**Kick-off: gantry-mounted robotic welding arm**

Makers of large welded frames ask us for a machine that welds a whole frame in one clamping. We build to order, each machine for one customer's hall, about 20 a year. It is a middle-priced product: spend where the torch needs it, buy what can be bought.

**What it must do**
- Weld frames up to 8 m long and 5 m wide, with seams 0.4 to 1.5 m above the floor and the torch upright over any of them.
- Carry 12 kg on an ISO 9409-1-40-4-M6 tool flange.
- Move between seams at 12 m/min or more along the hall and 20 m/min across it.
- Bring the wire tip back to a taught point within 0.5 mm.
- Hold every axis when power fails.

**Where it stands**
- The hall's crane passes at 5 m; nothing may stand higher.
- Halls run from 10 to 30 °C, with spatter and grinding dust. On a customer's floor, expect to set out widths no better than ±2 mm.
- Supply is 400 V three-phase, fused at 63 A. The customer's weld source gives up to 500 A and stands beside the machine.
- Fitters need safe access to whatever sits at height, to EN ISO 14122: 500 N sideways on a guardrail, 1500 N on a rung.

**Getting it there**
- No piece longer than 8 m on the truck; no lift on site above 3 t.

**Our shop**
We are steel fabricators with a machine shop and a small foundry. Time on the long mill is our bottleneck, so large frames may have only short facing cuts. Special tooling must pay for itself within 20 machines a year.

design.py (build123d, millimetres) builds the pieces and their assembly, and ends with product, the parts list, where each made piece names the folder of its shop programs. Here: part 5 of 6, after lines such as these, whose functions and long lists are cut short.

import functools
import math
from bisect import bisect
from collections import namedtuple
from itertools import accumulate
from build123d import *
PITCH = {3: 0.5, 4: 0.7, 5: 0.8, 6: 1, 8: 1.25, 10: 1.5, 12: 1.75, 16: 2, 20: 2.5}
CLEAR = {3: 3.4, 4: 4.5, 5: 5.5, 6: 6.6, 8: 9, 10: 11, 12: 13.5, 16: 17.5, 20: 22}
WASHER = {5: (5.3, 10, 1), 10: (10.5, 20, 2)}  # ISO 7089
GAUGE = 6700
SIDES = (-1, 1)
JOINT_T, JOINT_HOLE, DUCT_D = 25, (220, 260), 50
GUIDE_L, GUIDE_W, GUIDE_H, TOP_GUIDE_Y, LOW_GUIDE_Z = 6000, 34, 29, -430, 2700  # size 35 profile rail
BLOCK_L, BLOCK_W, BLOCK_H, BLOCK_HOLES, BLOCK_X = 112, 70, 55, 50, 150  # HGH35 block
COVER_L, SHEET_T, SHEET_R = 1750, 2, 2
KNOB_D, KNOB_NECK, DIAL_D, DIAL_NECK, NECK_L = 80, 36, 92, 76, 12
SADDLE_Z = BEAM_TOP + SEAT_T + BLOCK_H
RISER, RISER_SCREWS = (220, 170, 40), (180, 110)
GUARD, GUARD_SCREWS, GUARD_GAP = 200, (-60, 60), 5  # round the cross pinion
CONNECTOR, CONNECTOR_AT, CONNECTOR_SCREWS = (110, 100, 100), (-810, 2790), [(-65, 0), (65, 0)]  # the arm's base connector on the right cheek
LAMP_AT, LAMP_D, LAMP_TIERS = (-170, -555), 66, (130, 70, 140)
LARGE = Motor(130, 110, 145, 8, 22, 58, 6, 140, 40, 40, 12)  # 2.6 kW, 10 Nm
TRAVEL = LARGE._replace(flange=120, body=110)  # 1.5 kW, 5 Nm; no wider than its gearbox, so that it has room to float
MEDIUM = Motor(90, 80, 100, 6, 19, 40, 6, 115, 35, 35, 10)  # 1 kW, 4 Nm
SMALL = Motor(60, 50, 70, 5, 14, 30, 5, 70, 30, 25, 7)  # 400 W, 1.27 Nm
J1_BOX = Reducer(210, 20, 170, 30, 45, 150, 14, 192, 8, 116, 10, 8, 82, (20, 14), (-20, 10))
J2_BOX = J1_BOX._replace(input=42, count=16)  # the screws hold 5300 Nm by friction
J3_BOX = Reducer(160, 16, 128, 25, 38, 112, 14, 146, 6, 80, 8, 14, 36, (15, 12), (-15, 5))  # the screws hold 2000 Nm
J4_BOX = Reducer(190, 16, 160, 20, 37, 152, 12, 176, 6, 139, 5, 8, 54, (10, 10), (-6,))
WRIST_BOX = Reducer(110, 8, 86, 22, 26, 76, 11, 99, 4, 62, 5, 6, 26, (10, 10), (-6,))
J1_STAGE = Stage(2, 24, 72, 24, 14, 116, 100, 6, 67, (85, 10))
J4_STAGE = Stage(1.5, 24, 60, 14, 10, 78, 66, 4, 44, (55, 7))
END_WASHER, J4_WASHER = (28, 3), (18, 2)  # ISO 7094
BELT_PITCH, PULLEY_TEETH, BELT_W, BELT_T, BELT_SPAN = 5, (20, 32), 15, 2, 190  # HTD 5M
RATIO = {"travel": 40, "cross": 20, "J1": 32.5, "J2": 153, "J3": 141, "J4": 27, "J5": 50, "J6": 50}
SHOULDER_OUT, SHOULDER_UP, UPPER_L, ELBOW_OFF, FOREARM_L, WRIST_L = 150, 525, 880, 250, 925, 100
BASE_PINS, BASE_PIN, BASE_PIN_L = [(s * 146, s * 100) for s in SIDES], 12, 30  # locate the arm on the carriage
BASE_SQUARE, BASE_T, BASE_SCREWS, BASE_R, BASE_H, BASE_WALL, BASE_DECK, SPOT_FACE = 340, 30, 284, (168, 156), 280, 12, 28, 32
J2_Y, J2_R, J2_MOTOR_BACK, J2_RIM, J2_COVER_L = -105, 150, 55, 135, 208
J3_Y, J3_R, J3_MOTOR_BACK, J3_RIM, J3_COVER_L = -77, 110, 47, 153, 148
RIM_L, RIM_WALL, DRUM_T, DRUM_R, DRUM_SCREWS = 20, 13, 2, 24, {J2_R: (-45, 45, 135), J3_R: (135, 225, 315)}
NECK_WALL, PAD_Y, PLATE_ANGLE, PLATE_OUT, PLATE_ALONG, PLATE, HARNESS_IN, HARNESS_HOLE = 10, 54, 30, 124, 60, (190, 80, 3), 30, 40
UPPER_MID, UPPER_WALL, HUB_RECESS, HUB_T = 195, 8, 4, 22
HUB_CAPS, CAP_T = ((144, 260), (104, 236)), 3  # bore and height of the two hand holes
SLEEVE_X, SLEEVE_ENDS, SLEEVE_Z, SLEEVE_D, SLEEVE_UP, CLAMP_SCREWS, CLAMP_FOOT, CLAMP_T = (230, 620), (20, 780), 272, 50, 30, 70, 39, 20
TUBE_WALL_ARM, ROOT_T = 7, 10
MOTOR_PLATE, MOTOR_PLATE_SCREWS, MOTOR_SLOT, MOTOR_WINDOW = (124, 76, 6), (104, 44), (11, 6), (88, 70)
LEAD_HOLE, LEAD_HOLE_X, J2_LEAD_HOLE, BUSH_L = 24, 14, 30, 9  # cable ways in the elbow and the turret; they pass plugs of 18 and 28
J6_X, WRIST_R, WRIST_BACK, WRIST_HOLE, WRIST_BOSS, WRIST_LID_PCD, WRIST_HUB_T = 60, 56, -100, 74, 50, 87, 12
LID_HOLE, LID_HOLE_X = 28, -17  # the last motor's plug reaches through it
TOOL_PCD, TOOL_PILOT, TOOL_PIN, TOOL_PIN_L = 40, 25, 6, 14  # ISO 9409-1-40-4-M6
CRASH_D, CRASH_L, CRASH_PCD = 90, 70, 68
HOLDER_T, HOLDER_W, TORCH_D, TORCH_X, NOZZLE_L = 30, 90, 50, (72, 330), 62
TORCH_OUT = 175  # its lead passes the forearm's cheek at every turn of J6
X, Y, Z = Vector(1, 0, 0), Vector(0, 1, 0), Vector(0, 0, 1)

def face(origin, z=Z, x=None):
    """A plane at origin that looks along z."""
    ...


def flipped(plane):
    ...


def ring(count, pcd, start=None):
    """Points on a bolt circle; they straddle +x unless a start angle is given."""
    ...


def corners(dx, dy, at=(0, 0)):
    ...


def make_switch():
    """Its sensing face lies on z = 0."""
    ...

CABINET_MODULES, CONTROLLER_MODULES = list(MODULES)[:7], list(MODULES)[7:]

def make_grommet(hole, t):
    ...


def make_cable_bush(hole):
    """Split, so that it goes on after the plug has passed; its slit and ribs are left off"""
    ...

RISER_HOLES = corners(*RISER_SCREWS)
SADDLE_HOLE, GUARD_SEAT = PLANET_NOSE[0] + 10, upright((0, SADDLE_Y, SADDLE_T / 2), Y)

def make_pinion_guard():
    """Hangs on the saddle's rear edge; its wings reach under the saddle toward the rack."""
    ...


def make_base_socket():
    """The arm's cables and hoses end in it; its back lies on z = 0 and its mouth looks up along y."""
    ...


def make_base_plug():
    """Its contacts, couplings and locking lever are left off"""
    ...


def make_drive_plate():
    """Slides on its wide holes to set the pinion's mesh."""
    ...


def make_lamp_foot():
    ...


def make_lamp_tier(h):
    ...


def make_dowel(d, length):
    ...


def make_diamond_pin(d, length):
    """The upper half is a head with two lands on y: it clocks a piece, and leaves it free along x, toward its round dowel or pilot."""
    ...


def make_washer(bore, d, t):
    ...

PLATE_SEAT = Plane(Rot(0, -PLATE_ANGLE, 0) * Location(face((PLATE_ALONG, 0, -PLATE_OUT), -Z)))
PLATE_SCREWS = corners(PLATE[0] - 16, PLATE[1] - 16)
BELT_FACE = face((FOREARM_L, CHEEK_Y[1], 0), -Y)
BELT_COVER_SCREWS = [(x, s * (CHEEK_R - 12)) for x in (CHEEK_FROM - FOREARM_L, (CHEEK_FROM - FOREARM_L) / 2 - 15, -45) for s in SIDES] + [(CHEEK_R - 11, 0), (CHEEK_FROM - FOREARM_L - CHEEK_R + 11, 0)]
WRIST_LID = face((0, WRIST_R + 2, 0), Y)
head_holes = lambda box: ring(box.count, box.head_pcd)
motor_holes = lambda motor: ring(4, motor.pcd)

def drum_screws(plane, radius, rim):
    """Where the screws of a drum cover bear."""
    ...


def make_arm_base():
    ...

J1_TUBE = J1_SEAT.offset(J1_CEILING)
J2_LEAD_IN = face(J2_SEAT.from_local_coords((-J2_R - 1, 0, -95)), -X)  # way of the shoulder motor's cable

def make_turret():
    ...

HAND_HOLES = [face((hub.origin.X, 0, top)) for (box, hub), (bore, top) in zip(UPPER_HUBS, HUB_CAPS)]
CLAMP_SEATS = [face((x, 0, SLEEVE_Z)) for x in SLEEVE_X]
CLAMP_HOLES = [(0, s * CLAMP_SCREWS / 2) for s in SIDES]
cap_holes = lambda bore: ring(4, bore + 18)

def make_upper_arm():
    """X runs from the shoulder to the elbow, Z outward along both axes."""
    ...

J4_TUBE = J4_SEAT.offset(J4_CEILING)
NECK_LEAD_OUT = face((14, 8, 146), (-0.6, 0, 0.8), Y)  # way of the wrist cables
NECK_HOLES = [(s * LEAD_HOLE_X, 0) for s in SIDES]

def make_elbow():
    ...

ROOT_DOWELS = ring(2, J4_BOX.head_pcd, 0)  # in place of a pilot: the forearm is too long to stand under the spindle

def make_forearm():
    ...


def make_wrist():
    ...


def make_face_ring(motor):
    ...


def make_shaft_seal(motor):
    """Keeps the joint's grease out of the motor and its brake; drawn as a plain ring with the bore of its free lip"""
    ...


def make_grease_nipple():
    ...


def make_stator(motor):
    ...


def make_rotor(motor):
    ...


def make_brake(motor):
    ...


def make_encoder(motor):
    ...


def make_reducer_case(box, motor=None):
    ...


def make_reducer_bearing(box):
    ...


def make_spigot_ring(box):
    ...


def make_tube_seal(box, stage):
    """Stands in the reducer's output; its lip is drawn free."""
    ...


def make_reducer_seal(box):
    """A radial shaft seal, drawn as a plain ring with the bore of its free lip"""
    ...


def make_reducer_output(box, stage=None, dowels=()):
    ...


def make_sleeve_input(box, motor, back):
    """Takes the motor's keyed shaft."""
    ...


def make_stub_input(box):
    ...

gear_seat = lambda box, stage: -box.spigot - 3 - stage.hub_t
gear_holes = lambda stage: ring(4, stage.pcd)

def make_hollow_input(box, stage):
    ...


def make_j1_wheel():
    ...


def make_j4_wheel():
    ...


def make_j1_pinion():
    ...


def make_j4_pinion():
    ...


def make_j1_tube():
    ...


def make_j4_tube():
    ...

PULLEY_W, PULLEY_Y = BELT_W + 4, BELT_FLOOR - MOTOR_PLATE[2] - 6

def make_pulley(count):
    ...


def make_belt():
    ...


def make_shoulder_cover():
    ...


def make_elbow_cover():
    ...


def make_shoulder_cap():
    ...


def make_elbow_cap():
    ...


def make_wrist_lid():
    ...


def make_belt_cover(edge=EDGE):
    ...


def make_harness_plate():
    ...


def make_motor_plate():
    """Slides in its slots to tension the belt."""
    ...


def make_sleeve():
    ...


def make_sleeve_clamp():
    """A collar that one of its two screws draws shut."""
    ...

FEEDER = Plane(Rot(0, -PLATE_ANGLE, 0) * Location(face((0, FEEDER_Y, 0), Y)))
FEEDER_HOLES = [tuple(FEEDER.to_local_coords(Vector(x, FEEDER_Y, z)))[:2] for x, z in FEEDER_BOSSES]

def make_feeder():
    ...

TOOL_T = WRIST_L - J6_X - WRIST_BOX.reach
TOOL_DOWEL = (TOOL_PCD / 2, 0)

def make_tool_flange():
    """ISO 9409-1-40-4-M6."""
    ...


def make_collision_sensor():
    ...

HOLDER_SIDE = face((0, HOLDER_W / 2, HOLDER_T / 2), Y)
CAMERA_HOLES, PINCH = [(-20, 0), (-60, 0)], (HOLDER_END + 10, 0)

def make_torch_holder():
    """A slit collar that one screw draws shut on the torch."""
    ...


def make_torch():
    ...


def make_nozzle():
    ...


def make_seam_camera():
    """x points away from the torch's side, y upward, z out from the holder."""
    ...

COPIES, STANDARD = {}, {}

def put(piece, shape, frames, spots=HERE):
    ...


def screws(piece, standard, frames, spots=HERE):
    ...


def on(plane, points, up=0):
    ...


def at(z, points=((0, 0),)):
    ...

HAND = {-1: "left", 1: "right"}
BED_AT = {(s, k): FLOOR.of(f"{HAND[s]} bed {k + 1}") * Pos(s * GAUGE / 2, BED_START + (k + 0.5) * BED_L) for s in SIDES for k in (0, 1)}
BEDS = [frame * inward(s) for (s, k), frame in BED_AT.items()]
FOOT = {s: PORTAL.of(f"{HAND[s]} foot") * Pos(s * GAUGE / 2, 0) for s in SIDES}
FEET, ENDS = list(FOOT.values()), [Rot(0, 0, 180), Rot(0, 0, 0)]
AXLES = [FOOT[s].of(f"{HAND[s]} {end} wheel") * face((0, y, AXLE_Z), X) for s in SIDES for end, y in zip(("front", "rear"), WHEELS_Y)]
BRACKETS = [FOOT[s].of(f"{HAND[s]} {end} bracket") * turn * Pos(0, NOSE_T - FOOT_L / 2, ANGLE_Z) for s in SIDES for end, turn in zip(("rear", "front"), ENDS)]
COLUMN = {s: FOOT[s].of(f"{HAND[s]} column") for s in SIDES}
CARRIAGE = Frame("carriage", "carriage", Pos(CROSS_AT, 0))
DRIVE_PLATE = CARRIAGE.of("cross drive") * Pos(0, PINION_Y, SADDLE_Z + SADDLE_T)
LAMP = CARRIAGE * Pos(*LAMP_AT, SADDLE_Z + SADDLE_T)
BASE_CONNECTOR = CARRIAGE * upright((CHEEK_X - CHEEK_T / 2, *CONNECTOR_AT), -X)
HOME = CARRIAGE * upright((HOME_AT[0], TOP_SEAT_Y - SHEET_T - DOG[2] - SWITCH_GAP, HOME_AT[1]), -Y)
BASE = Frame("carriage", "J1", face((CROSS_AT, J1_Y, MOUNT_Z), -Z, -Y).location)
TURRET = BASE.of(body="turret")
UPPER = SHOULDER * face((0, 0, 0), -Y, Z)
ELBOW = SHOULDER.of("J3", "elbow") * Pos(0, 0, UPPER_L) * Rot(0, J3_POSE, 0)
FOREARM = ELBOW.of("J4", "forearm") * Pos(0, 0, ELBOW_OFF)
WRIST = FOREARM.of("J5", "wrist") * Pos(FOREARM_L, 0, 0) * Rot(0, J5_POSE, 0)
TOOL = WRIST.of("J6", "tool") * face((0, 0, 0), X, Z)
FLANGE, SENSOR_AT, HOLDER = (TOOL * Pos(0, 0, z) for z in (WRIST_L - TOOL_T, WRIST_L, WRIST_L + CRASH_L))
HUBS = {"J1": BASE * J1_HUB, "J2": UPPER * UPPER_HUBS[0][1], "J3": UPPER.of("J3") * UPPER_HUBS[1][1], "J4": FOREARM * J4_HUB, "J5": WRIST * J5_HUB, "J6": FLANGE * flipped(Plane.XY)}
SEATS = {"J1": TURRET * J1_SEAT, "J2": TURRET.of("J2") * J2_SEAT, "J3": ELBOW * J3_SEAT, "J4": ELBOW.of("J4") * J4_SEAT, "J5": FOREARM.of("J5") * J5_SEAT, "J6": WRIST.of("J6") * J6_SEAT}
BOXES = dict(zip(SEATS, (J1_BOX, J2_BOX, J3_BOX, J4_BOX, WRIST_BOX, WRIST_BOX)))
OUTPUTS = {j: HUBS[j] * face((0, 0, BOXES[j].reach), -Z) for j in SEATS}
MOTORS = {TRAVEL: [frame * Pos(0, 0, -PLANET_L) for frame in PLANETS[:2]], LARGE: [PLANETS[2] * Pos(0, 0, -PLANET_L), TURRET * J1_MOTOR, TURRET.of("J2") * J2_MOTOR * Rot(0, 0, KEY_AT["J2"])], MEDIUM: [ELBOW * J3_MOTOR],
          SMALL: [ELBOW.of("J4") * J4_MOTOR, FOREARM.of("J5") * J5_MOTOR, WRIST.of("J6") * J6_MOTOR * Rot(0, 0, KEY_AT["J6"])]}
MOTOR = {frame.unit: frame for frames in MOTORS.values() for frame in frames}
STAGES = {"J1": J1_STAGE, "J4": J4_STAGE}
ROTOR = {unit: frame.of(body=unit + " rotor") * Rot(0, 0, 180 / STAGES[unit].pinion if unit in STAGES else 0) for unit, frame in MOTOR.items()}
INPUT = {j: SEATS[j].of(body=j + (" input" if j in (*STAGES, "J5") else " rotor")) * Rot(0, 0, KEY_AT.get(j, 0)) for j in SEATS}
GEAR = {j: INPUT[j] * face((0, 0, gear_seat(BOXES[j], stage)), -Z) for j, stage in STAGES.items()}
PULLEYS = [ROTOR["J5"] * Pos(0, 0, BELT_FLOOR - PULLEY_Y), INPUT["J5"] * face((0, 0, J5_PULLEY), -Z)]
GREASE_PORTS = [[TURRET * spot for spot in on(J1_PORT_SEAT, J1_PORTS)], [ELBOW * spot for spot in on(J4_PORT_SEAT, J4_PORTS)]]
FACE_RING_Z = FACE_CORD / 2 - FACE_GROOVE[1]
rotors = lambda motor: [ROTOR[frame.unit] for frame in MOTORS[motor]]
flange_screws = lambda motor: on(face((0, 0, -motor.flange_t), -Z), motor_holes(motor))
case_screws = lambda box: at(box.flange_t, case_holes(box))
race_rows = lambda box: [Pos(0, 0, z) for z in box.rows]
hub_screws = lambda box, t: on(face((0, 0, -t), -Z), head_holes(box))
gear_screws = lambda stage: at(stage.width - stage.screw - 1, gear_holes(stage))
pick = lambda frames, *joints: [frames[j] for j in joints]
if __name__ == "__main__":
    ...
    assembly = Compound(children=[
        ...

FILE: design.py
        *put("Drive plate", make_drive_plate(), DRIVE_PLATE),  # Drive plate
        *screws("Plate screw", "ISO4762 M10x60", DRIVE_PLATE, at(RISER[2], RISER_HOLES)),  # Plate screw
        *put("Home switch", make_switch(), HOME),  # Home switch
        *put("Pinion guard", make_pinion_guard(), CARRIAGE, at(SADDLE_Z)),  # Pinion guard
        *screws("Guard screw", "ISO7380 M6x12", CARRIAGE * Pos(0, 0, SADDLE_Z), on(GUARD_SEAT, [(x, 0) for x in GUARD_SCREWS], SHEET_T)),  # Guard screw
        *put("Base socket", make_base_socket(), BASE_CONNECTOR),  # Base socket
        *put("Base plug", make_base_plug(), BASE_CONNECTOR),  # Base plug
        *screws("Connector screw", "ISO4762 M6x16", BASE_CONNECTOR, at(6, CONNECTOR_SCREWS)),  # Connector screw
        *put("Lamp foot", make_lamp_foot(), LAMP),  # Lamp foot
        *put("Green lamp", make_lamp_tier(LAMP_TIERS[1]), LAMP, at(LAMP_TIERS[0])),  # Green lamp
        *put("Red lamp", make_lamp_tier(LAMP_TIERS[2]), LAMP, at(sum(LAMP_TIERS[:2]))),  # Red lamp
        # arm castings and covers
        *put("Arm base", make_arm_base(), BASE),  # Arm base
        *screws("Base bolt", "ISO4762 M16x50", BASE, at(BASE_T - 1, corners(BASE_SCREWS, BASE_SCREWS))),  # Base bolt
        *put("Base dowel", make_dowel(BASE_PIN, BASE_PIN_L), BASE, at(-BASE_PIN_L / 2, BASE_PINS[:1])),  # Base dowel
        *put("Base diamond pin", make_diamond_pin(BASE_PIN, BASE_PIN_L), BASE * face((*BASE_PINS[1], -BASE_PIN_L / 2), Z, BASE_PINS[1])),  # Base diamond pin
        *put("Turret", make_turret(), TURRET),  # Turret
        *put("Upper arm", make_upper_arm(), UPPER),  # Upper arm
        *put("Elbow", make_elbow(), ELBOW),  # Elbow
        *put("Forearm", make_forearm(), FOREARM),  # Forearm
        *put("Wrist", make_wrist(), WRIST),  # Wrist
        *put("Shoulder cover", make_shoulder_cover(), SEATS["J2"], at(RIM_L - J2_RIM - J2_COVER_L)),  # Shoulder cover
        *put("Elbow cover", make_elbow_cover(), SEATS["J3"], at(RIM_L - J3_RIM - J3_COVER_L)),  # Elbow cover
        *screws("Drum screw", "ISO7380 M5x12", [SEATS[j] * spot for j, r, rim in (("J2", J2_R, J2_RIM), ("J3", J3_R, J3_RIM)) for spot in drum_screws(Plane.XY, r, rim)]),  # Drum screw
        *put("Shoulder cap", make_shoulder_cap(), UPPER * HAND_HOLES[0]),  # Shoulder cap
        *put("Elbow cap", make_elbow_cap(), UPPER * HAND_HOLES[1]),  # Elbow cap
        *screws("Cap screw", "ISO7380 M5x12", UPPER, [spot for hole, (bore, _) in zip(HAND_HOLES, HUB_CAPS) for spot in on(hole, cap_holes(bore), CAP_T)]),  # Cap screw
        *put("Cable sleeve", make_sleeve(), UPPER),  # Cable sleeve
        *put("Sleeve clamp", make_sleeve_clamp(), UPPER, CLAMP_SEATS),  # Sleeve clamp
        *screws("Clamp screw", "ISO4762 M6x50", UPPER, [spot for seat in CLAMP_SEATS for spot in on(seat, CLAMP_HOLES, CLAMP_FOOT)]),  # Clamp screw
        *put("Harness plate", make_harness_plate(), ELBOW * PLATE_SEAT),  # Harness plate
        *put("Belt cover", make_belt_cover(), FOREARM * BELT_FACE),  # Belt cover
        *put("Wrist lid", make_wrist_lid(), WRIST * WRIST_LID),  # Wrist lid
        *put("Harness grommet", make_grommet(HARNESS_HOLE, PLATE[2]), ELBOW * PLATE_SEAT * Pos(HARNESS_IN, 0)),  # Harness grommet
        *put("Wrist grommet", make_grommet(LID_HOLE, CAP_T), WRIST * WRIST_LID * Pos(LID_HOLE_X, 0)),  # Wrist grommet
        *put("Cable bush", make_cable_bush(LEAD_HOLE), ELBOW, on(NECK_LEAD_OUT, NECK_HOLES, -24)),  # Cable bush
        *put("Shoulder bush", make_cable_bush(J2_LEAD_HOLE), TURRET * J2_LEAD_IN.offset(-12)),  # Shoulder bush
        *put("Grease nipple", make_grease_nipple(), [ports[0] for ports in GREASE_PORTS]),  # Grease nipple
        *screws("Grease plug", "ISO4026 M6x8", [ports[1] for ports in GREASE_PORTS]),  # Grease plug
        *screws("Cover screw", "ISO7380 M4x10", [link * spot for link, plane, holes in ((ELBOW, PLATE_SEAT, PLATE_SCREWS), (FOREARM, BELT_FACE, BELT_COVER_SCREWS), (WRIST, WRIST_LID, ring(4, WRIST_LID_PCD))) for spot in on(plane, holes, CAP_T)]),  # Cover screw
        # motors
        *put("Travel stator", make_stator(TRAVEL), MOTORS[TRAVEL]),  # Travel stator
        *put("Travel rotor", make_rotor(TRAVEL), rotors(TRAVEL)),  # Travel rotor
        *put("Travel brake", make_brake(TRAVEL), MOTORS[TRAVEL]),  # Travel brake
        *put("Travel encoder", make_encoder(TRAVEL), MOTORS[TRAVEL]),  # Travel encoder
        *put("Large stator", make_stator(LARGE), MOTORS[LARGE]),  # Large stator
        *put("Large rotor", make_rotor(LARGE), rotors(LARGE)),  # Large rotor
        *put("Large brake", make_brake(LARGE), MOTORS[LARGE]),  # Large brake
        *put("Large encoder", make_encoder(LARGE), MOTORS[LARGE]),  # Large encoder
        *put("Large shaft seal", make_shaft_seal(LARGE), MOTORS[LARGE]),  # Large shaft seal
        *put("Large O-ring", make_face_ring(LARGE), pick(MOTOR, "J1", "J2"), at(FACE_RING_Z)),  # Large O-ring
        *screws("Large motor screw", "ISO4762 M8x25", MOTORS[TRAVEL] + MOTORS[LARGE], flange_screws(LARGE)),  # Large motor screw
        *put("Medium stator", make_stator(MEDIUM), MOTORS[MEDIUM]),  # Medium stator
        *put("Medium rotor", make_rotor(MEDIUM), rotors(MEDIUM)),  # Medium rotor
        *put("Medium brake", make_brake(MEDIUM), MOTORS[MEDIUM]),  # Medium brake
        *put("Medium encoder", make_encoder(MEDIUM), MOTORS[MEDIUM]),  # Medium encoder
        *put("Medium shaft seal", make_shaft_seal(MEDIUM), MOTORS[MEDIUM]),  # Medium shaft seal
        *put("Medium O-ring", make_face_ring(MEDIUM), MOTOR["J3"], at(FACE_RING_Z)),  # Medium O-ring
        *screws("Medium motor screw", "ISO4762 M6x20", MOTORS[MEDIUM], flange_screws(MEDIUM)),  # Medium motor screw
        *put("Small stator", make_stator(SMALL), MOTORS[SMALL]),  # Small stator
        *put("Small rotor", make_rotor(SMALL), rotors(SMALL)),  # Small rotor
        *put("Small brake", make_brake(SMALL), MOTORS[SMALL]),  # Small brake
        *put("Small encoder", make_encoder(SMALL), MOTORS[SMALL]),  # Small encoder

        *put("Small shaft seal", make_shaft_seal(SMALL), MOTORS[SMALL]),  # Small shaft seal
        *put("Small O-ring", make_face_ring(SMALL), MOTOR["J4"], at(FACE_RING_Z)),  # Small O-ring
        *put("Small motor washer", make_washer(*WASHER[5]), MOTORS[SMALL], flange_screws(SMALL)),  # Small motor washer
        *screws("Small motor screw", "ISO4762 M5x16", MOTORS[SMALL], [spot * Pos(0, 0, WASHER[5][2]) for spot in flange_screws(SMALL)]),  # Small motor screw
        # J1
        *put("J1 case", make_reducer_case(J1_BOX), SEATS["J1"]),  # J1 case
        *put("J1 output", make_reducer_output(J1_BOX, J1_STAGE), OUTPUTS["J1"]),  # J1 output
        *put("J1 input", make_hollow_input(J1_BOX, J1_STAGE), INPUT["J1"]),  # J1 input
        *put("J1 bearing", make_reducer_bearing(J1_BOX), SEATS["J1"], race_rows(J1_BOX)),  # J1 bearing
        *put("J1 seal", make_reducer_seal(J1_BOX), SEATS["J1"]),  # J1 seal
        *put("J1 O-ring", make_spigot_ring(J1_BOX), SEATS["J1"]),  # J1 O-ring
        *put("J1 tube seal", make_tube_seal(J1_BOX, J1_STAGE), OUTPUTS["J1"]),  # J1 tube seal
        *put("J1 wheel", make_j1_wheel(), GEAR["J1"]),  # J1 wheel
        *screws("J1 wheel screw", "ISO4762 M6x30", GEAR["J1"], gear_screws(J1_STAGE)),  # J1 wheel screw
        *put("J1 pinion", make_j1_pinion(), ROTOR["J1"]),  # J1 pinion
        *put("J1 tube", make_j1_tube(), TURRET * J1_TUBE),  # J1 tube
        *screws("Large case screw", "ISO4762 M8x35", [SEATS[j] * spot for j in ("J1", "J2") for spot in case_screws(BOXES[j])]),  # Large case screw
        *screws("J1 hub screw", "ISO4762 M10x40", HUBS["J1"], hub_screws(J1_BOX, BASE_DECK)),  # J1 hub screw
        # J2 and J3
        *put("J2 case", make_reducer_case(J2_BOX), SEATS["J2"]),  # J2 case
        *put("J2 output", make_reducer_output(J2_BOX), OUTPUTS["J2"]),  # J2 output
        *put("J2 input", make_sleeve_input(J2_BOX, LARGE, J2_MOTOR_BACK), INPUT["J2"]),  # J2 input
        *put("J2 bearing", make_reducer_bearing(J2_BOX), SEATS["J2"], race_rows(J2_BOX)),  # J2 bearing
        *put("J2 seal", make_reducer_seal(J2_BOX), SEATS["J2"]),  # J2 seal
        *put("J2 O-ring", make_spigot_ring(J2_BOX), SEATS["J2"]),  # J2 O-ring
        *screws("J2 hub screw", "ISO4762 M10x35", HUBS["J2"], hub_screws(J2_BOX, HUB_T)),  # J2 hub screw
        *put("J3 case", make_reducer_case(J3_BOX), SEATS["J3"]),  # J3 case
        *put("J3 output", make_reducer_output(J3_BOX), OUTPUTS["J3"]),  # J3 output
        *put("J3 input", make_sleeve_input(J3_BOX, MEDIUM, J3_MOTOR_BACK), INPUT["J3"]),  # J3 input
        *put("J3 bearing", make_reducer_bearing(J3_BOX), SEATS["J3"], race_rows(J3_BOX)),  # J3 bearing
        *put("J3 seal", make_reducer_seal(J3_BOX), SEATS["J3"]),  # J3 seal
        *put("J3 O-ring", make_spigot_ring(J3_BOX), SEATS["J3"]),  # J3 O-ring
        *screws("Medium case screw", "ISO4762 M6x30", [SEATS[j] * spot for j in ("J3", "J4") for spot in case_screws(BOXES[j])]),  # Medium case screw
        *screws("J3 hub screw", "ISO4762 M8x35", HUBS["J3"], hub_screws(J3_BOX, HUB_T)),  # J3 hub screw
        # J4
        *put("J4 case", make_reducer_case(J4_BOX), SEATS["J4"]),  # J4 case
        *put("J4 output", make_reducer_output(J4_BOX, J4_STAGE, ROOT_DOWELS), OUTPUTS["J4"]),  # J4 output
        *put("J4 input", make_hollow_input(J4_BOX, J4_STAGE), INPUT["J4"]),  # J4 input
        *put("J4 bearing", make_reducer_bearing(J4_BOX), SEATS["J4"], race_rows(J4_BOX)),  # J4 bearing
        *put("J4 seal", make_reducer_seal(J4_BOX), SEATS["J4"]),  # J4 seal
        *put("J4 O-ring", make_spigot_ring(J4_BOX), SEATS["J4"]),  # J4 O-ring
        *put("J4 tube seal", make_tube_seal(J4_BOX, J4_STAGE), OUTPUTS["J4"]),  # J4 tube seal
        *put("J4 wheel", make_j4_wheel(), GEAR["J4"]),  # J4 wheel
        *screws("J4 wheel screw", "ISO4762 M4x16", GEAR["J4"], gear_screws(J4_STAGE)),  # J4 wheel screw
        *put("J4 pinion", make_j4_pinion(), ROTOR["J4"]),  # J4 pinion
        *put("J4 washer", make_washer(CLEAR[5], *J4_WASHER), ROTOR["J4"], at(SMALL.reach + 1)),  # J4 washer
        *screws("J4 end screw", "ISO4762 M5x12", ROTOR["J4"], at(SMALL.reach + 1 + J4_WASHER[1])),  # J4 end screw
        *put("J4 tube", make_j4_tube(), ELBOW.of("J4") * J4_TUBE),  # J4 tube
        *put("J4 dowel", make_dowel(TOOL_PIN, TOOL_PIN_L), HUBS["J4"], on(flipped(Plane.XY), ROOT_DOWELS[:1], -TOOL_PIN_L / 2)),  # J4 dowel
        *put("J4 diamond pin", make_diamond_pin(TOOL_PIN, TOOL_PIN_L), HUBS["J4"], at(-TOOL_PIN_L / 2, ROOT_DOWELS[1:])),  # J4 diamond pin
        *screws("J4 hub screw", "ISO4762 M5x20", HUBS["J4"], hub_screws(J4_BOX, ROOT_T)),  # J4 hub screw
        # J5 and J6
        *put("J5 case", make_reducer_case(WRIST_BOX), SEATS["J5"]),  # J5 case
        *put("J5 output", make_reducer_output(WRIST_BOX), OUTPUTS["J5"]),  # J5 output
        *put("J5 input", make_stub_input(WRIST_BOX), INPUT["J5"]),  # J5 input
        *put("J5 bearing", make_reducer_bearing(WRIST_BOX), SEATS["J5"], race_rows(WRIST_BOX)),  # J5 bearing
        *put("J5 seal", make_reducer_seal(WRIST_BOX), SEATS["J5"]),  # J5 seal
        *screws("J5 hub screw", "ISO4762 M5x20", HUBS["J5"], hub_screws(WRIST_BOX, WRIST_HUB_T)),  # J5 hub screw
        *put("Motor plate", make_motor_plate(), MOTOR["J5"]),  # Motor plate
        *put("Tension washer", make_washer(*WASHER[5]), MOTOR["J5"], at(MOTOR_PLATE[2], corners(*MOTOR_PLATE_SCREWS))),  # Tension washer
        *screws("Tension screw", "ISO4762 M5x16", MOTOR["J5"], at(MOTOR_PLATE[2] + WASHER[5][2], corners(*MOTOR_PLATE_SCREWS))),  # Tension screw
        *put("Small pulley", make_pulley(PULLEY_TEETH[0]), PULLEYS[0]),  # Small pulley
        *put("Large pulley", make_pulley(PULLEY_TEETH[1]), PULLEYS[1]),  # Large pulley
        *screws("Pulley screw", "ISO4026 M4x6", PULLEYS, [face((0, SMALL.shaft / 2 + 6, PULLEY_W / 2), Y)]),  # Pulley screw
        *put("Belt", make_belt(), FOREARM * face((FOREARM_L, PULLEY_Y - (PULLEY_W - BELT_W) / 2, 0), -Y)),  # Belt
        *put("J6 case", make_reducer_case(WRIST_BOX, SMALL), SEATS["J6"]),  # J6 case
        *put("J6 output", make_reducer_output(WRIST_BOX), OUTPUTS["J6"]),  # J6 output
        *put("J6 input", make_sleeve_input(WRIST_BOX, SMALL, WRIST_BOX.spigot), INPUT["J6"]),  # J6 input
        *put("J6 bearing", make_reducer_bearing(WRIST_BOX), SEATS["J6"], race_rows(WRIST_BOX)),  # J6 bearing
        *put("J6 seal", make_reducer_seal(WRIST_BOX), SEATS["J6"]),  # J6 seal
        *screws("Wrist case screw", "ISO4762 M4x16", pick(SEATS, "J5", "J6"), case_screws(WRIST_BOX)),  # Wrist case screw
        # tool
        *put("Tool flange", make_tool_flange(), FLANGE),  # Tool flange
        *screws("Flange screw", "ISO4762 M5x16", HUBS["J6"], hub_screws(WRIST_BOX, TOOL_T - 6)),  # Flange screw
        *put("Tool dowel", make_diamond_pin(TOOL_PIN, TOOL_PIN_L), SENSOR_AT, at(-TOOL_PIN_L / 2, [TOOL_DOWEL])),  # Tool dowel
        *put("Collision sensor", make_collision_sensor(), SENSOR_AT),  # Collision sensor
        *screws("Tool screw", "ISO4762 M6x20", SENSOR_AT, at(10, ring(4, TOOL_PCD))),  # Tool screw
        *put("Torch holder", make_torch_holder(), HOLDER),  # Torch holder
        *screws("Holder screw", "ISO4762 M6x30", HOLDER, at(HOLDER_T - 10, ring(4, CRASH_PCD, 0))),  # Holder screw
        *put("Torch", make_torch(), TOOL * Pos(-TORCH_OUT, 0)),  # Torch
        *put("Nozzle", make_nozzle(), TOOL * Pos(-TORCH_OUT, 0)),  # Nozzle
        *screws("Pinch screw", "ISO4762 M6x35", HOLDER, on(HOLDER_SIDE, [PINCH], -24)),  # Pinch screw
        *put("Seam camera", make_seam_camera(), HOLDER * HOLDER_SIDE),  # Seam camera
        *screws("Camera screw", "ISO4762 M6x20", HOLDER, on(HOLDER_SIDE, CAMERA_HOLES, 10)),  # Camera screw
        *put("Wire feeder", make_feeder(), ELBOW * FEEDER),  # Wire feeder
        *screws("Feeder screw", "ISO4762 M8x30", ELBOW, on(FEEDER, FEEDER_HOLES, 14)),  # Feeder screw
    ])


# ================================================================ the product
def copies(names, *units):
    """The copies of these pieces, or only those of some units; a name with its number is one copy."""
    return [copy for name in names.split(", ") for copy, c in COPIES.items() if name in (copy, c.piece) and (not units or c.frame.unit in units)]


def made(material, finish, names):
    return {name: {"folder": name.lower().replace(" ", "_"), "material": material, "finish": finish} for name in names.split(", ")}


def bought(what, material, parts, threads=None):
    """parts: the finish and the grams of each piece of one unit."""
    return {name: {"bought": what, "material": material, "finish": finish, "grams": grams, **({"threads": threads[name]} if name in (threads or {}) else {})} for name, (finish, grams) in parts.items()}


def thread(m, depth, plane=Plane.XY, spots=((0, 0),), male=False, pitch=None):
    ends = lambda spot, z: [round(c, 3) for c in plane.from_local_coords((*spot, z))]
    return [{"male": male, "d": m, "pitch": pitch or PITCH[m], "from": ends(spot, 0), "to": ends(spot, -depth)} for spot in spots]


def fitting(what, material, neck, body, heads, reach=NECK_L):
    """A panel fitting whose head screws onto its neck."""
    return bought(what, material, body | heads, {name: thread(neck, reach, Plane.XY.offset(reach), male=name in body, pitch=1.5) for name in body | heads})


def servo(size, motor, rating, grams):
    parts = {f"{size} {part}": (finish, g) for part, finish, g in zip(("stator", "rotor", "brake", "encoder"), (BLACK, "steel", BLACK, "#c8283c plastic"), grams)}
    seals = {f"{size} shaft seal": ("black rubber", g) for g in grams[4:]}
    what = f"AC servo motor {rating} with absolute encoder{' and oil seal' if seals else ''}"
    return bought(what, "steel", parts, {f"{size} rotor": thread(motor.screw, 2.5 * motor.screw, Plane.XY.offset(motor.reach))}) | bought(what, "rubber NBR", seals)


def reducer(j, kind, grams, rating=""):
    box = BOXES[j]
    threads = {f"{j} output": thread(box.head_screw, box.head_t, Plane.XY.offset(box.reach), head_holes(box))}
    if j in STAGES:
        threads[f"{j} input"] = thread(STAGES[j].screw, STAGES[j].hub_t, face((0, 0, gear_seat(box, STAGES[j])), -Z), gear_holes(STAGES[j]))
    if j == "J6":
        threads[f"{j} case"] = thread(SMALL.screw, 11, face((0, 0, -box.spigot), -Z), motor_holes(SMALL))
    what = f"{kind} {RATIO[j]}:1{rating} with {'paired angular-contact main bearings' if len(box.rows) > 1 else 'crossed-roller main bearing'} and seals, {j}"
    parts = {f"{j} {part}": (finish, g) for part, finish, g in zip(("case", "output", "input", "bearing"), (DARK, DARK, "steel", "steel"), grams)}
    seals = {f"{j} {part}": ("black rubber", g) for part, g in zip(("seal", "O-ring", "tube seal"), grams[4:])}
    return bought(what, "steel", parts, threads) | bought(what, "rubber NBR", seals)


def seams(names, others):
    """Welds wherever these pieces of one unit meet those."""
    boxes = {copy: COPIES[copy].shape.bounding_box(optimal=False) for copy in copies(names) + copies(others)}
    meet = lambda a, b: sorted(min(p, q) - max(u, v) for u, v, p, q in zip(a.min, b.min, a.max, b.max))
    pairs = {tuple(sorted((a, b))) for a in copies(names) for b in copies(others, COPIES[a].frame.unit) if a != b and (lap := meet(boxes[a], boxes[b]))[0] > -0.1 and lap[1] > 1}
    return [[*pair, "weld"] for pair in sorted(pairs)]


def fit(names, *units, way=Z, travel=120):
    """Steps that bring copies along a direction of their own; those that come the same way share a step."""
    steps = {}
    for copy in copies(names, *units):
        steps.setdefault(tuple(COPIES[copy].frame.way(way)), []).append(copy)
    return [{"put": listed, "from": list(direction), "travel": travel} for direction, listed in steps.items()]


def lay(names, *units, way=Z, travel=450):
    """One step that brings copies, or a group, from one side."""
    return [{"put": [names] if names[0] == "@" else copies(names, *units), "from": list(way), "travel": travel}]


def each(names, *units, **words):
    return [step for copy in copies(names, *units) for step in lay(copy, **words)]


def tuck(name):
    """Fasteners between a bed's flanges come in from its side."""
    steps = {}
    for copy in copies(name):
        frame = COPIES[copy].frame
        x = frame.place.position.X
        steps.setdefault((*frame.way(Z * 80), math.copysign(200, x - math.copysign(GAUGE / 2, x))), []).append(copy)
    return [{"put": listed, "path": [list(moves[:3]), [moves[3], 0, 0]]} for moves, listed in steps.items()]


def aside(name, steps, way=Z, travel=450, path=None):
    """A group that is built on the bench and then brought in."""
    return [{"group": name, "steps": [{"put": steps[0]["put"]}, *steps[1:]]}, {"put": ["@" + name], **({"path": path} if path else {"from": list(way), "travel": travel})}]


def bed_steps(s, k):
    unit = BED_AT[s, k].unit
    extra = {"left bed 1": lay("Earth tab", way=X), "left bed 2": lay("Chain tray", way=-X)}.get(unit, []) + (lay("Support plate", unit, way=-X) if s < 0 else [])
    return aside(unit, lay("Bed sole", unit) + lay("Bed web", unit) + lay("Bed rib", unit) + lay("Bed top", unit) + fit("Bed end", unit) + lay("End stop, Travel dog", unit) + extra)


def unit_steps(parts, unit, travel=260, way=-Z):
    """A bought unit goes in as one, along the axis of its first part."""
    listed = copies(parts, unit)
    return [{"put": listed, "from": COPIES[listed[0]].frame.way(way), "travel": travel}]


def motor_steps(size, unit):
    return unit_steps(f"{size} stator, {size} rotor, {size} brake, {size} encoder, {size} shaft seal", unit)


def reducer_steps(j, **words):
    return unit_steps(f"{j} case, {j} output, {j} input, {j} bearing, {j} seal, {j} O-ring, {j} tube seal", j, **words)


def drive_steps(size, unit):
    return (unit_steps("Planetary case, Planetary output, Planetary input", unit) + fit("Rack pinion", unit) + fit("End washer", unit) + fit("End screw", unit)
            + motor_steps(size, unit) + fit("Large motor screw", unit))


def foot_steps(s):
    unit, drive = FOOT[s].unit, f"{HAND[s]} drive"
    extra = lay("Panel block", way=-X) + lay("Chain arm", unit, way=-X) if s < 0 else lay("Foot tab", way=X)
    seat = lay("Travel plate", way=-Z) if s < 0 else aside("float slide", lay("Float slide") + fit("Side roller", drive) + fit("Roller nut", drive), -Z)
    steps = aside(unit + " frame", lay("Outer side", unit) + lay("Bulkhead, Drive shelf, Slide shelf, Rear nose, Sensor nose, Mast nose", unit, way=-X * s) + lay("Foot side", unit, way=-X * s) + lay("Tapped flange", unit) + extra)
    for name in (b.unit for b in BRACKETS if b.unit.startswith(HAND[s])):
        steps += aside(name, lay("Roller bracket, Catch bracket", name) + fit("Side roller", name) + fit("Roller nut", name), -Z)
    steps += fit("Nose washer", unit) + fit("Nose screw", unit)
    for axle in (a for a in AXLES if a.unit.startswith(HAND[s])):
        races = [{"put": list(pair), "from": [end, 0, 0], "travel": 60} for end, pair in zip(SIDES, zip(copies("Inner race", axle.unit), copies("Outer race", axle.unit)))]
        steps += aside(axle.unit, lay("Axle", axle.unit) + lay("Wheel", axle.unit, way=X) + races, -Z)
    steps += fit("Bearing cup", unit) + fit("Cup screw", unit)
    limit = f"{HAND[s]} limit"
    steps += aside(limit, lay("Limit bracket", limit) + fit("Limit switch", limit) + fit("Switch nut", limit), -Z) + fit("Limit screw", unit)
    return ([{"group": unit, "steps": [steps[0], {"put": steps[1]["put"]}, *steps[2:]]}] + lay("@" + unit)
            + [{"put": copies("Rail hook", unit), "path": [[0, 0, -22], [s * 250, 0, 0]]}] + fit("Hook screw", unit)
            + aside(drive, drive_steps("Travel", drive) + seat + fit("Travel screw", drive) + fit("Slide gib", drive, way=Y), path=[[0, 0, 145], [s * 500, 0, 0]])
            + fit("Shelf washer", drive, travel=30) + fit("Shelf screw, Gib screw", drive, travel=40) + fit("Hatch, Service cover", unit) + fit("Hatch screw, Service screw", unit))


def column_steps(s):
    unit = COLUMN[s].unit
    (low, high), (front, rear) = copies("Column flange", unit), copies("Front post, Cabinet post, Post, Station post", unit)
    return aside(unit, lay(low) + lay(f"{front}, {rear}") + lay("Tie", unit, way=X) + lay(high) + (lay("Ladder tab", way=X) if s > 0 else [])) + fit("Foot bolt", unit)


def girder_steps(girder, k):
    first, second = copies("Diaphragm")[2 * k:2 * k + 2]
    outer = lay(copies("Girder cap")[k], way=X * SIDES[k % 2])
    ends = [lay(copy, way=X * math.copysign(1, (COPIES[copy].frame.place.position - COPIES[girder].frame.place.position).X)) for copy in (first, second)]
    return aside(f"girder {k + 1}", lay(girder) + ends[0] + ends[1] + outer)


def beam_steps():
    girders = [step for k, girder in enumerate(copies("Front girder, Rear girder")) for step in girder_steps(girder, k)]
    steps = [girders[0], {"put": girders[1]["put"]}, *girders[2:]] + lay("Cross member, Diagonal") + lay("Belly plate", way=-Z) + lay("Tapped flange", "beam", way=-Z) + lay(", ".join(copies("Outrigger")[:-2]), way=Y) + lay(", ".join(copies("Outrigger")[-2:])) + lay("Deck bracket", way=X)
    steps += each("Left seat, Right seat") + lay("Low seat", way=-Y) + lay("Buffer block", way=-Y) + each("Left deck, Middle deck, Right deck") + lay("Stanchion pad, Lifting lug, Cross dog") + lay("Rear toe board", way=Y) + lay("Left toe board", way=-X) + lay("Right toe board", way=X)
    return [{"group": "beam frame", "steps": steps}, {"put": ["@beam frame"]}]


def earth_steps(unit):
    return fit("Earth stud", unit, way=-Z, travel=30) + fit("Ring terminal", unit, travel=30) + fit("Earth nut", unit, travel=30)


def case_steps(name, unit, way):
    ends = copies(f"{name} end")
    steps = aside(unit, lay(f"{name} body") + fit("Clinch nut", unit, travel=30) + lay(", ".join(ends), way=way) + earth_steps(unit), way)
    steps += fit("Gland", unit, way=-Z) + fit("Gland nut", unit, travel=30) + fit("Handle", unit) + fit("Handle screw", unit) + lay(f"{name} chassis", way=way) + fit(f"{name} screw")
    return steps + lay(", ".join(CABINET_MODULES if unit == "cabinet" else CONTROLLER_MODULES), way=way) + fit("Module screw", unit)


def arm_steps():
    way = lambda frame, v=Z: frame.way(v)
    geared = lambda j: aside(f"{j} reducer", reducer_steps(j) + fit(f"{j} wheel") + fit(f"{j} wheel screw"), way(SEATS[j]))
    steps = lay("Turret") + fit("J1 tube", travel=160) + geared("J1") + fit("Large case screw", "J1") + fit("Arm base", way=-Z) + fit("J1 hub screw")
    steps += fit("Grease nipple, Grease plug", "J1", travel=30) + fit("Large O-ring", "J1", way=-Z)
    steps += aside("J1 motor", motor_steps("Large", "J1") + fit("J1 pinion") + fit("End washer", "J1") + fit("End screw", "J1"), way(MOTOR["J1"], -Z)) + fit("Large motor screw", "J1")
    steps = fit("Base dowel, Base diamond pin") + aside("waist", steps, -Z) + fit("Base bolt")
    steps += reducer_steps("J2", way=Z) + fit("Large case screw", "J2") + fit("Large O-ring", "J2", way=-Z) + motor_steps("Large", "J2") + fit("Large motor screw", "J2") + fit("Upper arm") + fit("J2 hub screw")
    elbow = lay("Elbow") + reducer_steps("J3", way=Z) + fit("Medium case screw", "J3") + fit("Medium O-ring", way=-Z) + motor_steps("Medium", "J3") + fit("Medium motor screw")
    elbow += fit("J4 tube") + geared("J4") + fit("Medium case screw", "J4") + fit("Grease nipple, Grease plug", "J3", travel=30) + fit("Small O-ring", way=-Z)
    elbow += aside("J4 motor", motor_steps("Small", "J4") + fit("J4 pinion") + fit("J4 washer") + fit("J4 end screw"), way(MOTOR["J4"], -Z)) + fit("Small motor washer", "J4") + fit("Small motor screw", "J4")
    steps += aside("elbow", elbow, way(SEATS["J3"], -Z)) + fit("J3 hub screw") + fit("Forearm", way=X) + fit("J4 dowel", travel=40) + fit("J4 diamond pin", way=-Z, travel=40) + fit("J4 hub screw")
    steps += reducer_steps("J5", way=Z) + fit("Wrist case screw", "J5") + fit("Wrist", way=Y) + fit("J5 hub screw")
    screw = copies("Pulley screw")
    steps += aside("J5 motor", lay("Motor plate") + motor_steps("Small", "J5") + fit("Small motor washer", "J5") + fit("Small motor screw", "J5") + fit("Small pulley") + fit(screw[0]), way(MOTOR["J5"])) + fit("Tension washer") + fit("Tension screw")
    steps += aside("large pulley", lay("Large pulley") + fit(screw[1]), way(PULLEYS[1])) + [{"put": ["Belt-1"], "in_place": "wound"}]
    steps += aside("J6 drive", reducer_steps("J6") + motor_steps("Small", "J6") + fit("Small motor washer", "J6") + fit("Small motor screw", "J6"), way(SEATS["J6"])) + fit("Wrist case screw", "J6")
    steps += fit("Shoulder cover, Elbow cover", way=-Z, travel=260) + fit("Drum screw") + fit("Shoulder cap, Elbow cap") + fit("Cap screw") + aside("sleeve", lay("Cable sleeve") + fit("Sleeve clamp", way=X, travel=700), way(UPPER)) + fit("Clamp screw")
    steps += fit("Harness plate, Belt cover, Wrist lid") + fit("Cover screw") + fit("Harness grommet, Wrist grommet, Cable bush", travel=30) + fit("Shoulder bush", travel=15) + fit("Wire feeder") + fit("Feeder screw")
    steps += fit("Tool flange") + fit("Flange screw") + fit("Tool dowel") + fit("Collision sensor") + fit("Tool screw") + fit("Torch holder") + fit("Holder screw")
    return steps + fit("Torch, Nozzle", travel=200) + fit("Pinch screw") + fit("Seam camera") + fit("Camera screw", travel=180)


def order():
    beds = [unit.unit for unit in BEDS]
    steps = [{"put": copies("Levelling pad")}] + [step for s, k in BED_AT for step in bed_steps(s, k)]
    steps += tuck("Splice bolt") + tuck("Splice nut") + tuck("Jack nut") + tuck("Jack screw") + tuck("Anchor") + each("Rail") + lay("Rail clip") + fit("Clip screw")
    steps += [{"put": [rack], "path": [COPIES[rack].frame.way(Y * 40), [0, 0, 200]]} for rack in copies("Rack", *beds)] + fit("Rack screw", *beds) + fit("Buffer", *beds)
    steps += fit("Support roller") + fit("Insulator") + aside("earth bar", lay("Earth bar") + fit("Return lug") + fit("Return bolt") + fit("Return nut"), X) + fit("Insulator screw")
    steps += foot_steps(-1) + foot_steps(1) + column_steps(-1) + column_steps(1)
    beam = beam_steps() + fit("Deck grommet", travel=50) + [{"put": [bed], "in_place": "poured"} for bed in copies("Guide bed")] + fit("Guide rail") + fit("Guide screw") + [{"put": [block], "path": [[(GUIDE_L + BLOCK_L) / 2 + 10 - COPIES[block].frame.place.position.X, 0, 0], [0, -400, 400 * (k < 2)]]} for k, block in enumerate(copies("Guide block"))] + each("Rack", "beam") + fit("Rack screw", "beam") + fit("Buffer", "beam")
    beam += aside("first fascia", lay("Fascia-1") + fit("Home dog"), -Y) + lay("Fascia-2, Fascia-3, Fascia-4", way=-Y) + fit("Fascia screw")
    steps += [{"group": "beam", "steps": beam}] + lay("@beam") + fit("Beam bolt")
    steps += lay("Joint dowel", *[foot.unit for foot in FEET], travel=2 * JOINT_T) + lay("Joint dowel", "beam", way=-Z, travel=2 * JOINT_T)
    steps += aside("carriage", lay("Mount plate") + lay("Tongue") + lay("Cheek") + lay("Back plate", way=Y) + lay("Saddle", way=Y) + lay("Striker", way=Y) + lay("Chain arm", "carriage"), -Y, 900)
    steps += fit("Saddle screw") + fit("Tongue screw") + fit("Mount grommet", travel=40) + aside("cross drive", drive_steps("Large", "cross drive") + lay("Drive plate", way=-Z) + fit("Gearbox screw")) + fit("Plate screw")
    steps += lay("Apron-2", way=X, travel=COVER_L) + lay("Apron-1, Apron-3, Apron-4", way=-Y) + fit("Apron screw") + lay("Pinion guard", way=Y) + fit("Guard screw")
    steps += fit("Home switch, Limit switch", "carriage") + fit("Switch nut", "carriage") + lay("Lamp foot, Green lamp, Red lamp") + fit("Wire spool") + fit("Spool screw")
    steps += fit("Base socket, Base plug") + fit("Connector screw") + fit("Safety mat") + fit("Mat screw") + fit("Stop station, Station button") + fit("Station screw")
    railings = [lay(f"Left railing-{k}") + lay(f"Right railing-{k}") for k in (1, 2)]
    steps += aside("guardrail", lay("Stanchion foot", "guardrail") + lay("Lower stanchion") + railings[0] + lay("Upper stanchion") + railings[1])
    steps += aside("ladder", lay("Stile") + lay("Rung", way=X) + lay("Grab bar", way=-X) + lay("Grab rail", way=-X) + lay("Stanchion foot", "ladder", way=-Z) + lay("Hoop", way=X, travel=700) + lay("Strap", travel=1800), path=[[0, 0, 5], [700, 0, 0]]) + fit("Ladder screw") + fit("Stanchion screw") + fit("Tube plug, Stile plug")
    steps += aside("mast", lay("Mast") + fit("Mast plate", way=-Z) + lay("Mast cap"), -Y) + fit("Mast screw") + fit("Range sensor") + fit("Sensor screw")
    steps += case_steps("Cabinet", "cabinet", -X) + fit("Board pillar") + fit("Interface board") + fit("Board screw")
    steps += fit("Main switch", way=-Z, travel=30) + fit("Switch handle") + aside("door", lay("Cabinet door") + fit("Clinch nut", "door", travel=30) + fit("Door gasket", way=-Z) + earth_steps("door"), -X)
    steps += fit("Hinge leaf, Hinge strap", way=-X) + fit("Hinge screw") + fit("Lid screw", "cabinet")
    steps += fit("Ring terminal", "left column") + fit("Earth screw")
    steps += case_steps("Controller", "controller", Z) + fit("Filter fan, Outlet filter") + fit("Filter screw")
    steps += aside("lid", lay("Controller lid") + fit("Lid gasket, Stop contacts", way=-Z) + fit("Handle, Stop button", "lid") + fit("Handle screw", "lid") + earth_steps("lid"))
    steps += fit("Lid screw", "controller") + fit("Lid latch") + fit("Latch screw")
    steps += aside("gas panel", lay("Gas panel") + lay("Panel spine", way=Y) + fit("Regulator, Gauge", way=-Z) + fit("Blue knob, Brass knob, Bezel"), -X) + fit("Panel screw")
    steps += lay("Chain foot") + [{"put": copies("Travel chain, Cross chain"), "in_place": "threaded"}] + fit("Chain screw")
    return steps + arm_steps()


def run(frame, *corners, bend=60):
    """A cable's way along one body: straights between rounded corners."""
    spots = [Vector(c) for c in corners]
    ways = [(b - a).normalized() for a, b in zip(spots, spots[1:])]
    points = [(spots[0], ways[0])]
    for spot, a, b in zip(spots[1:], ways, ways[1:]):
        take = bend * math.tan(math.radians(a.get_angle(b) / 2))
        points += [(spot - a * take, a), (spot + b * take, b)]
    points = [p for p, q in zip(points, [*points[1:], (spots[-1],)]) if (p[0] - q[0]).length > 1] + [(spots[-1], ways[-1])]
    return [[frame.body, frame.point(*spot), frame.way(way)] for spot, way in points]


def via(frame, spot, way):
    return [[frame.body, frame.point(*spot), frame.way(Vector(way).normalized())]]


Lane = namedtuple("Lane", "d lane level", defaults=(0,))  # a cable's place in the cross chain
TRUNKS, WELD, COOLANT = [Lane(21, -7, 14), Lane(19, -33, 14)], [Lane(18, -33, -6), Lane(18, -7, -6)], [Lane(10, 14, s * 6) for s in SIDES]
SHIELD_GAS, CROSS_MOTOR, SIGNALS = Lane(8, 26, 12), Lane(14, 34, -6), Lane(8, 38, 12)
Lead = namedtuple("Lead", "d u v")  # its place in the bundle through J1 and the sleeve
HARNESS, TORCH_LINES = Lead(TRUNKS[0].d, -11.5, 0), [Lead(20, 11, 0), Lead(10, 1, 16), Lead(8, 1, -15)]
J1_LEAD, J2_LEAD, WIRE = Lead(12, 15, 17.5), Lead(12, -15, -17.5), Lead(8, -15, 17.5)
CORE_D, WIRE_BEND = 7, 150  # a core of 10 mm2, and the tightest bend of the wire's conduit and of the torch lead
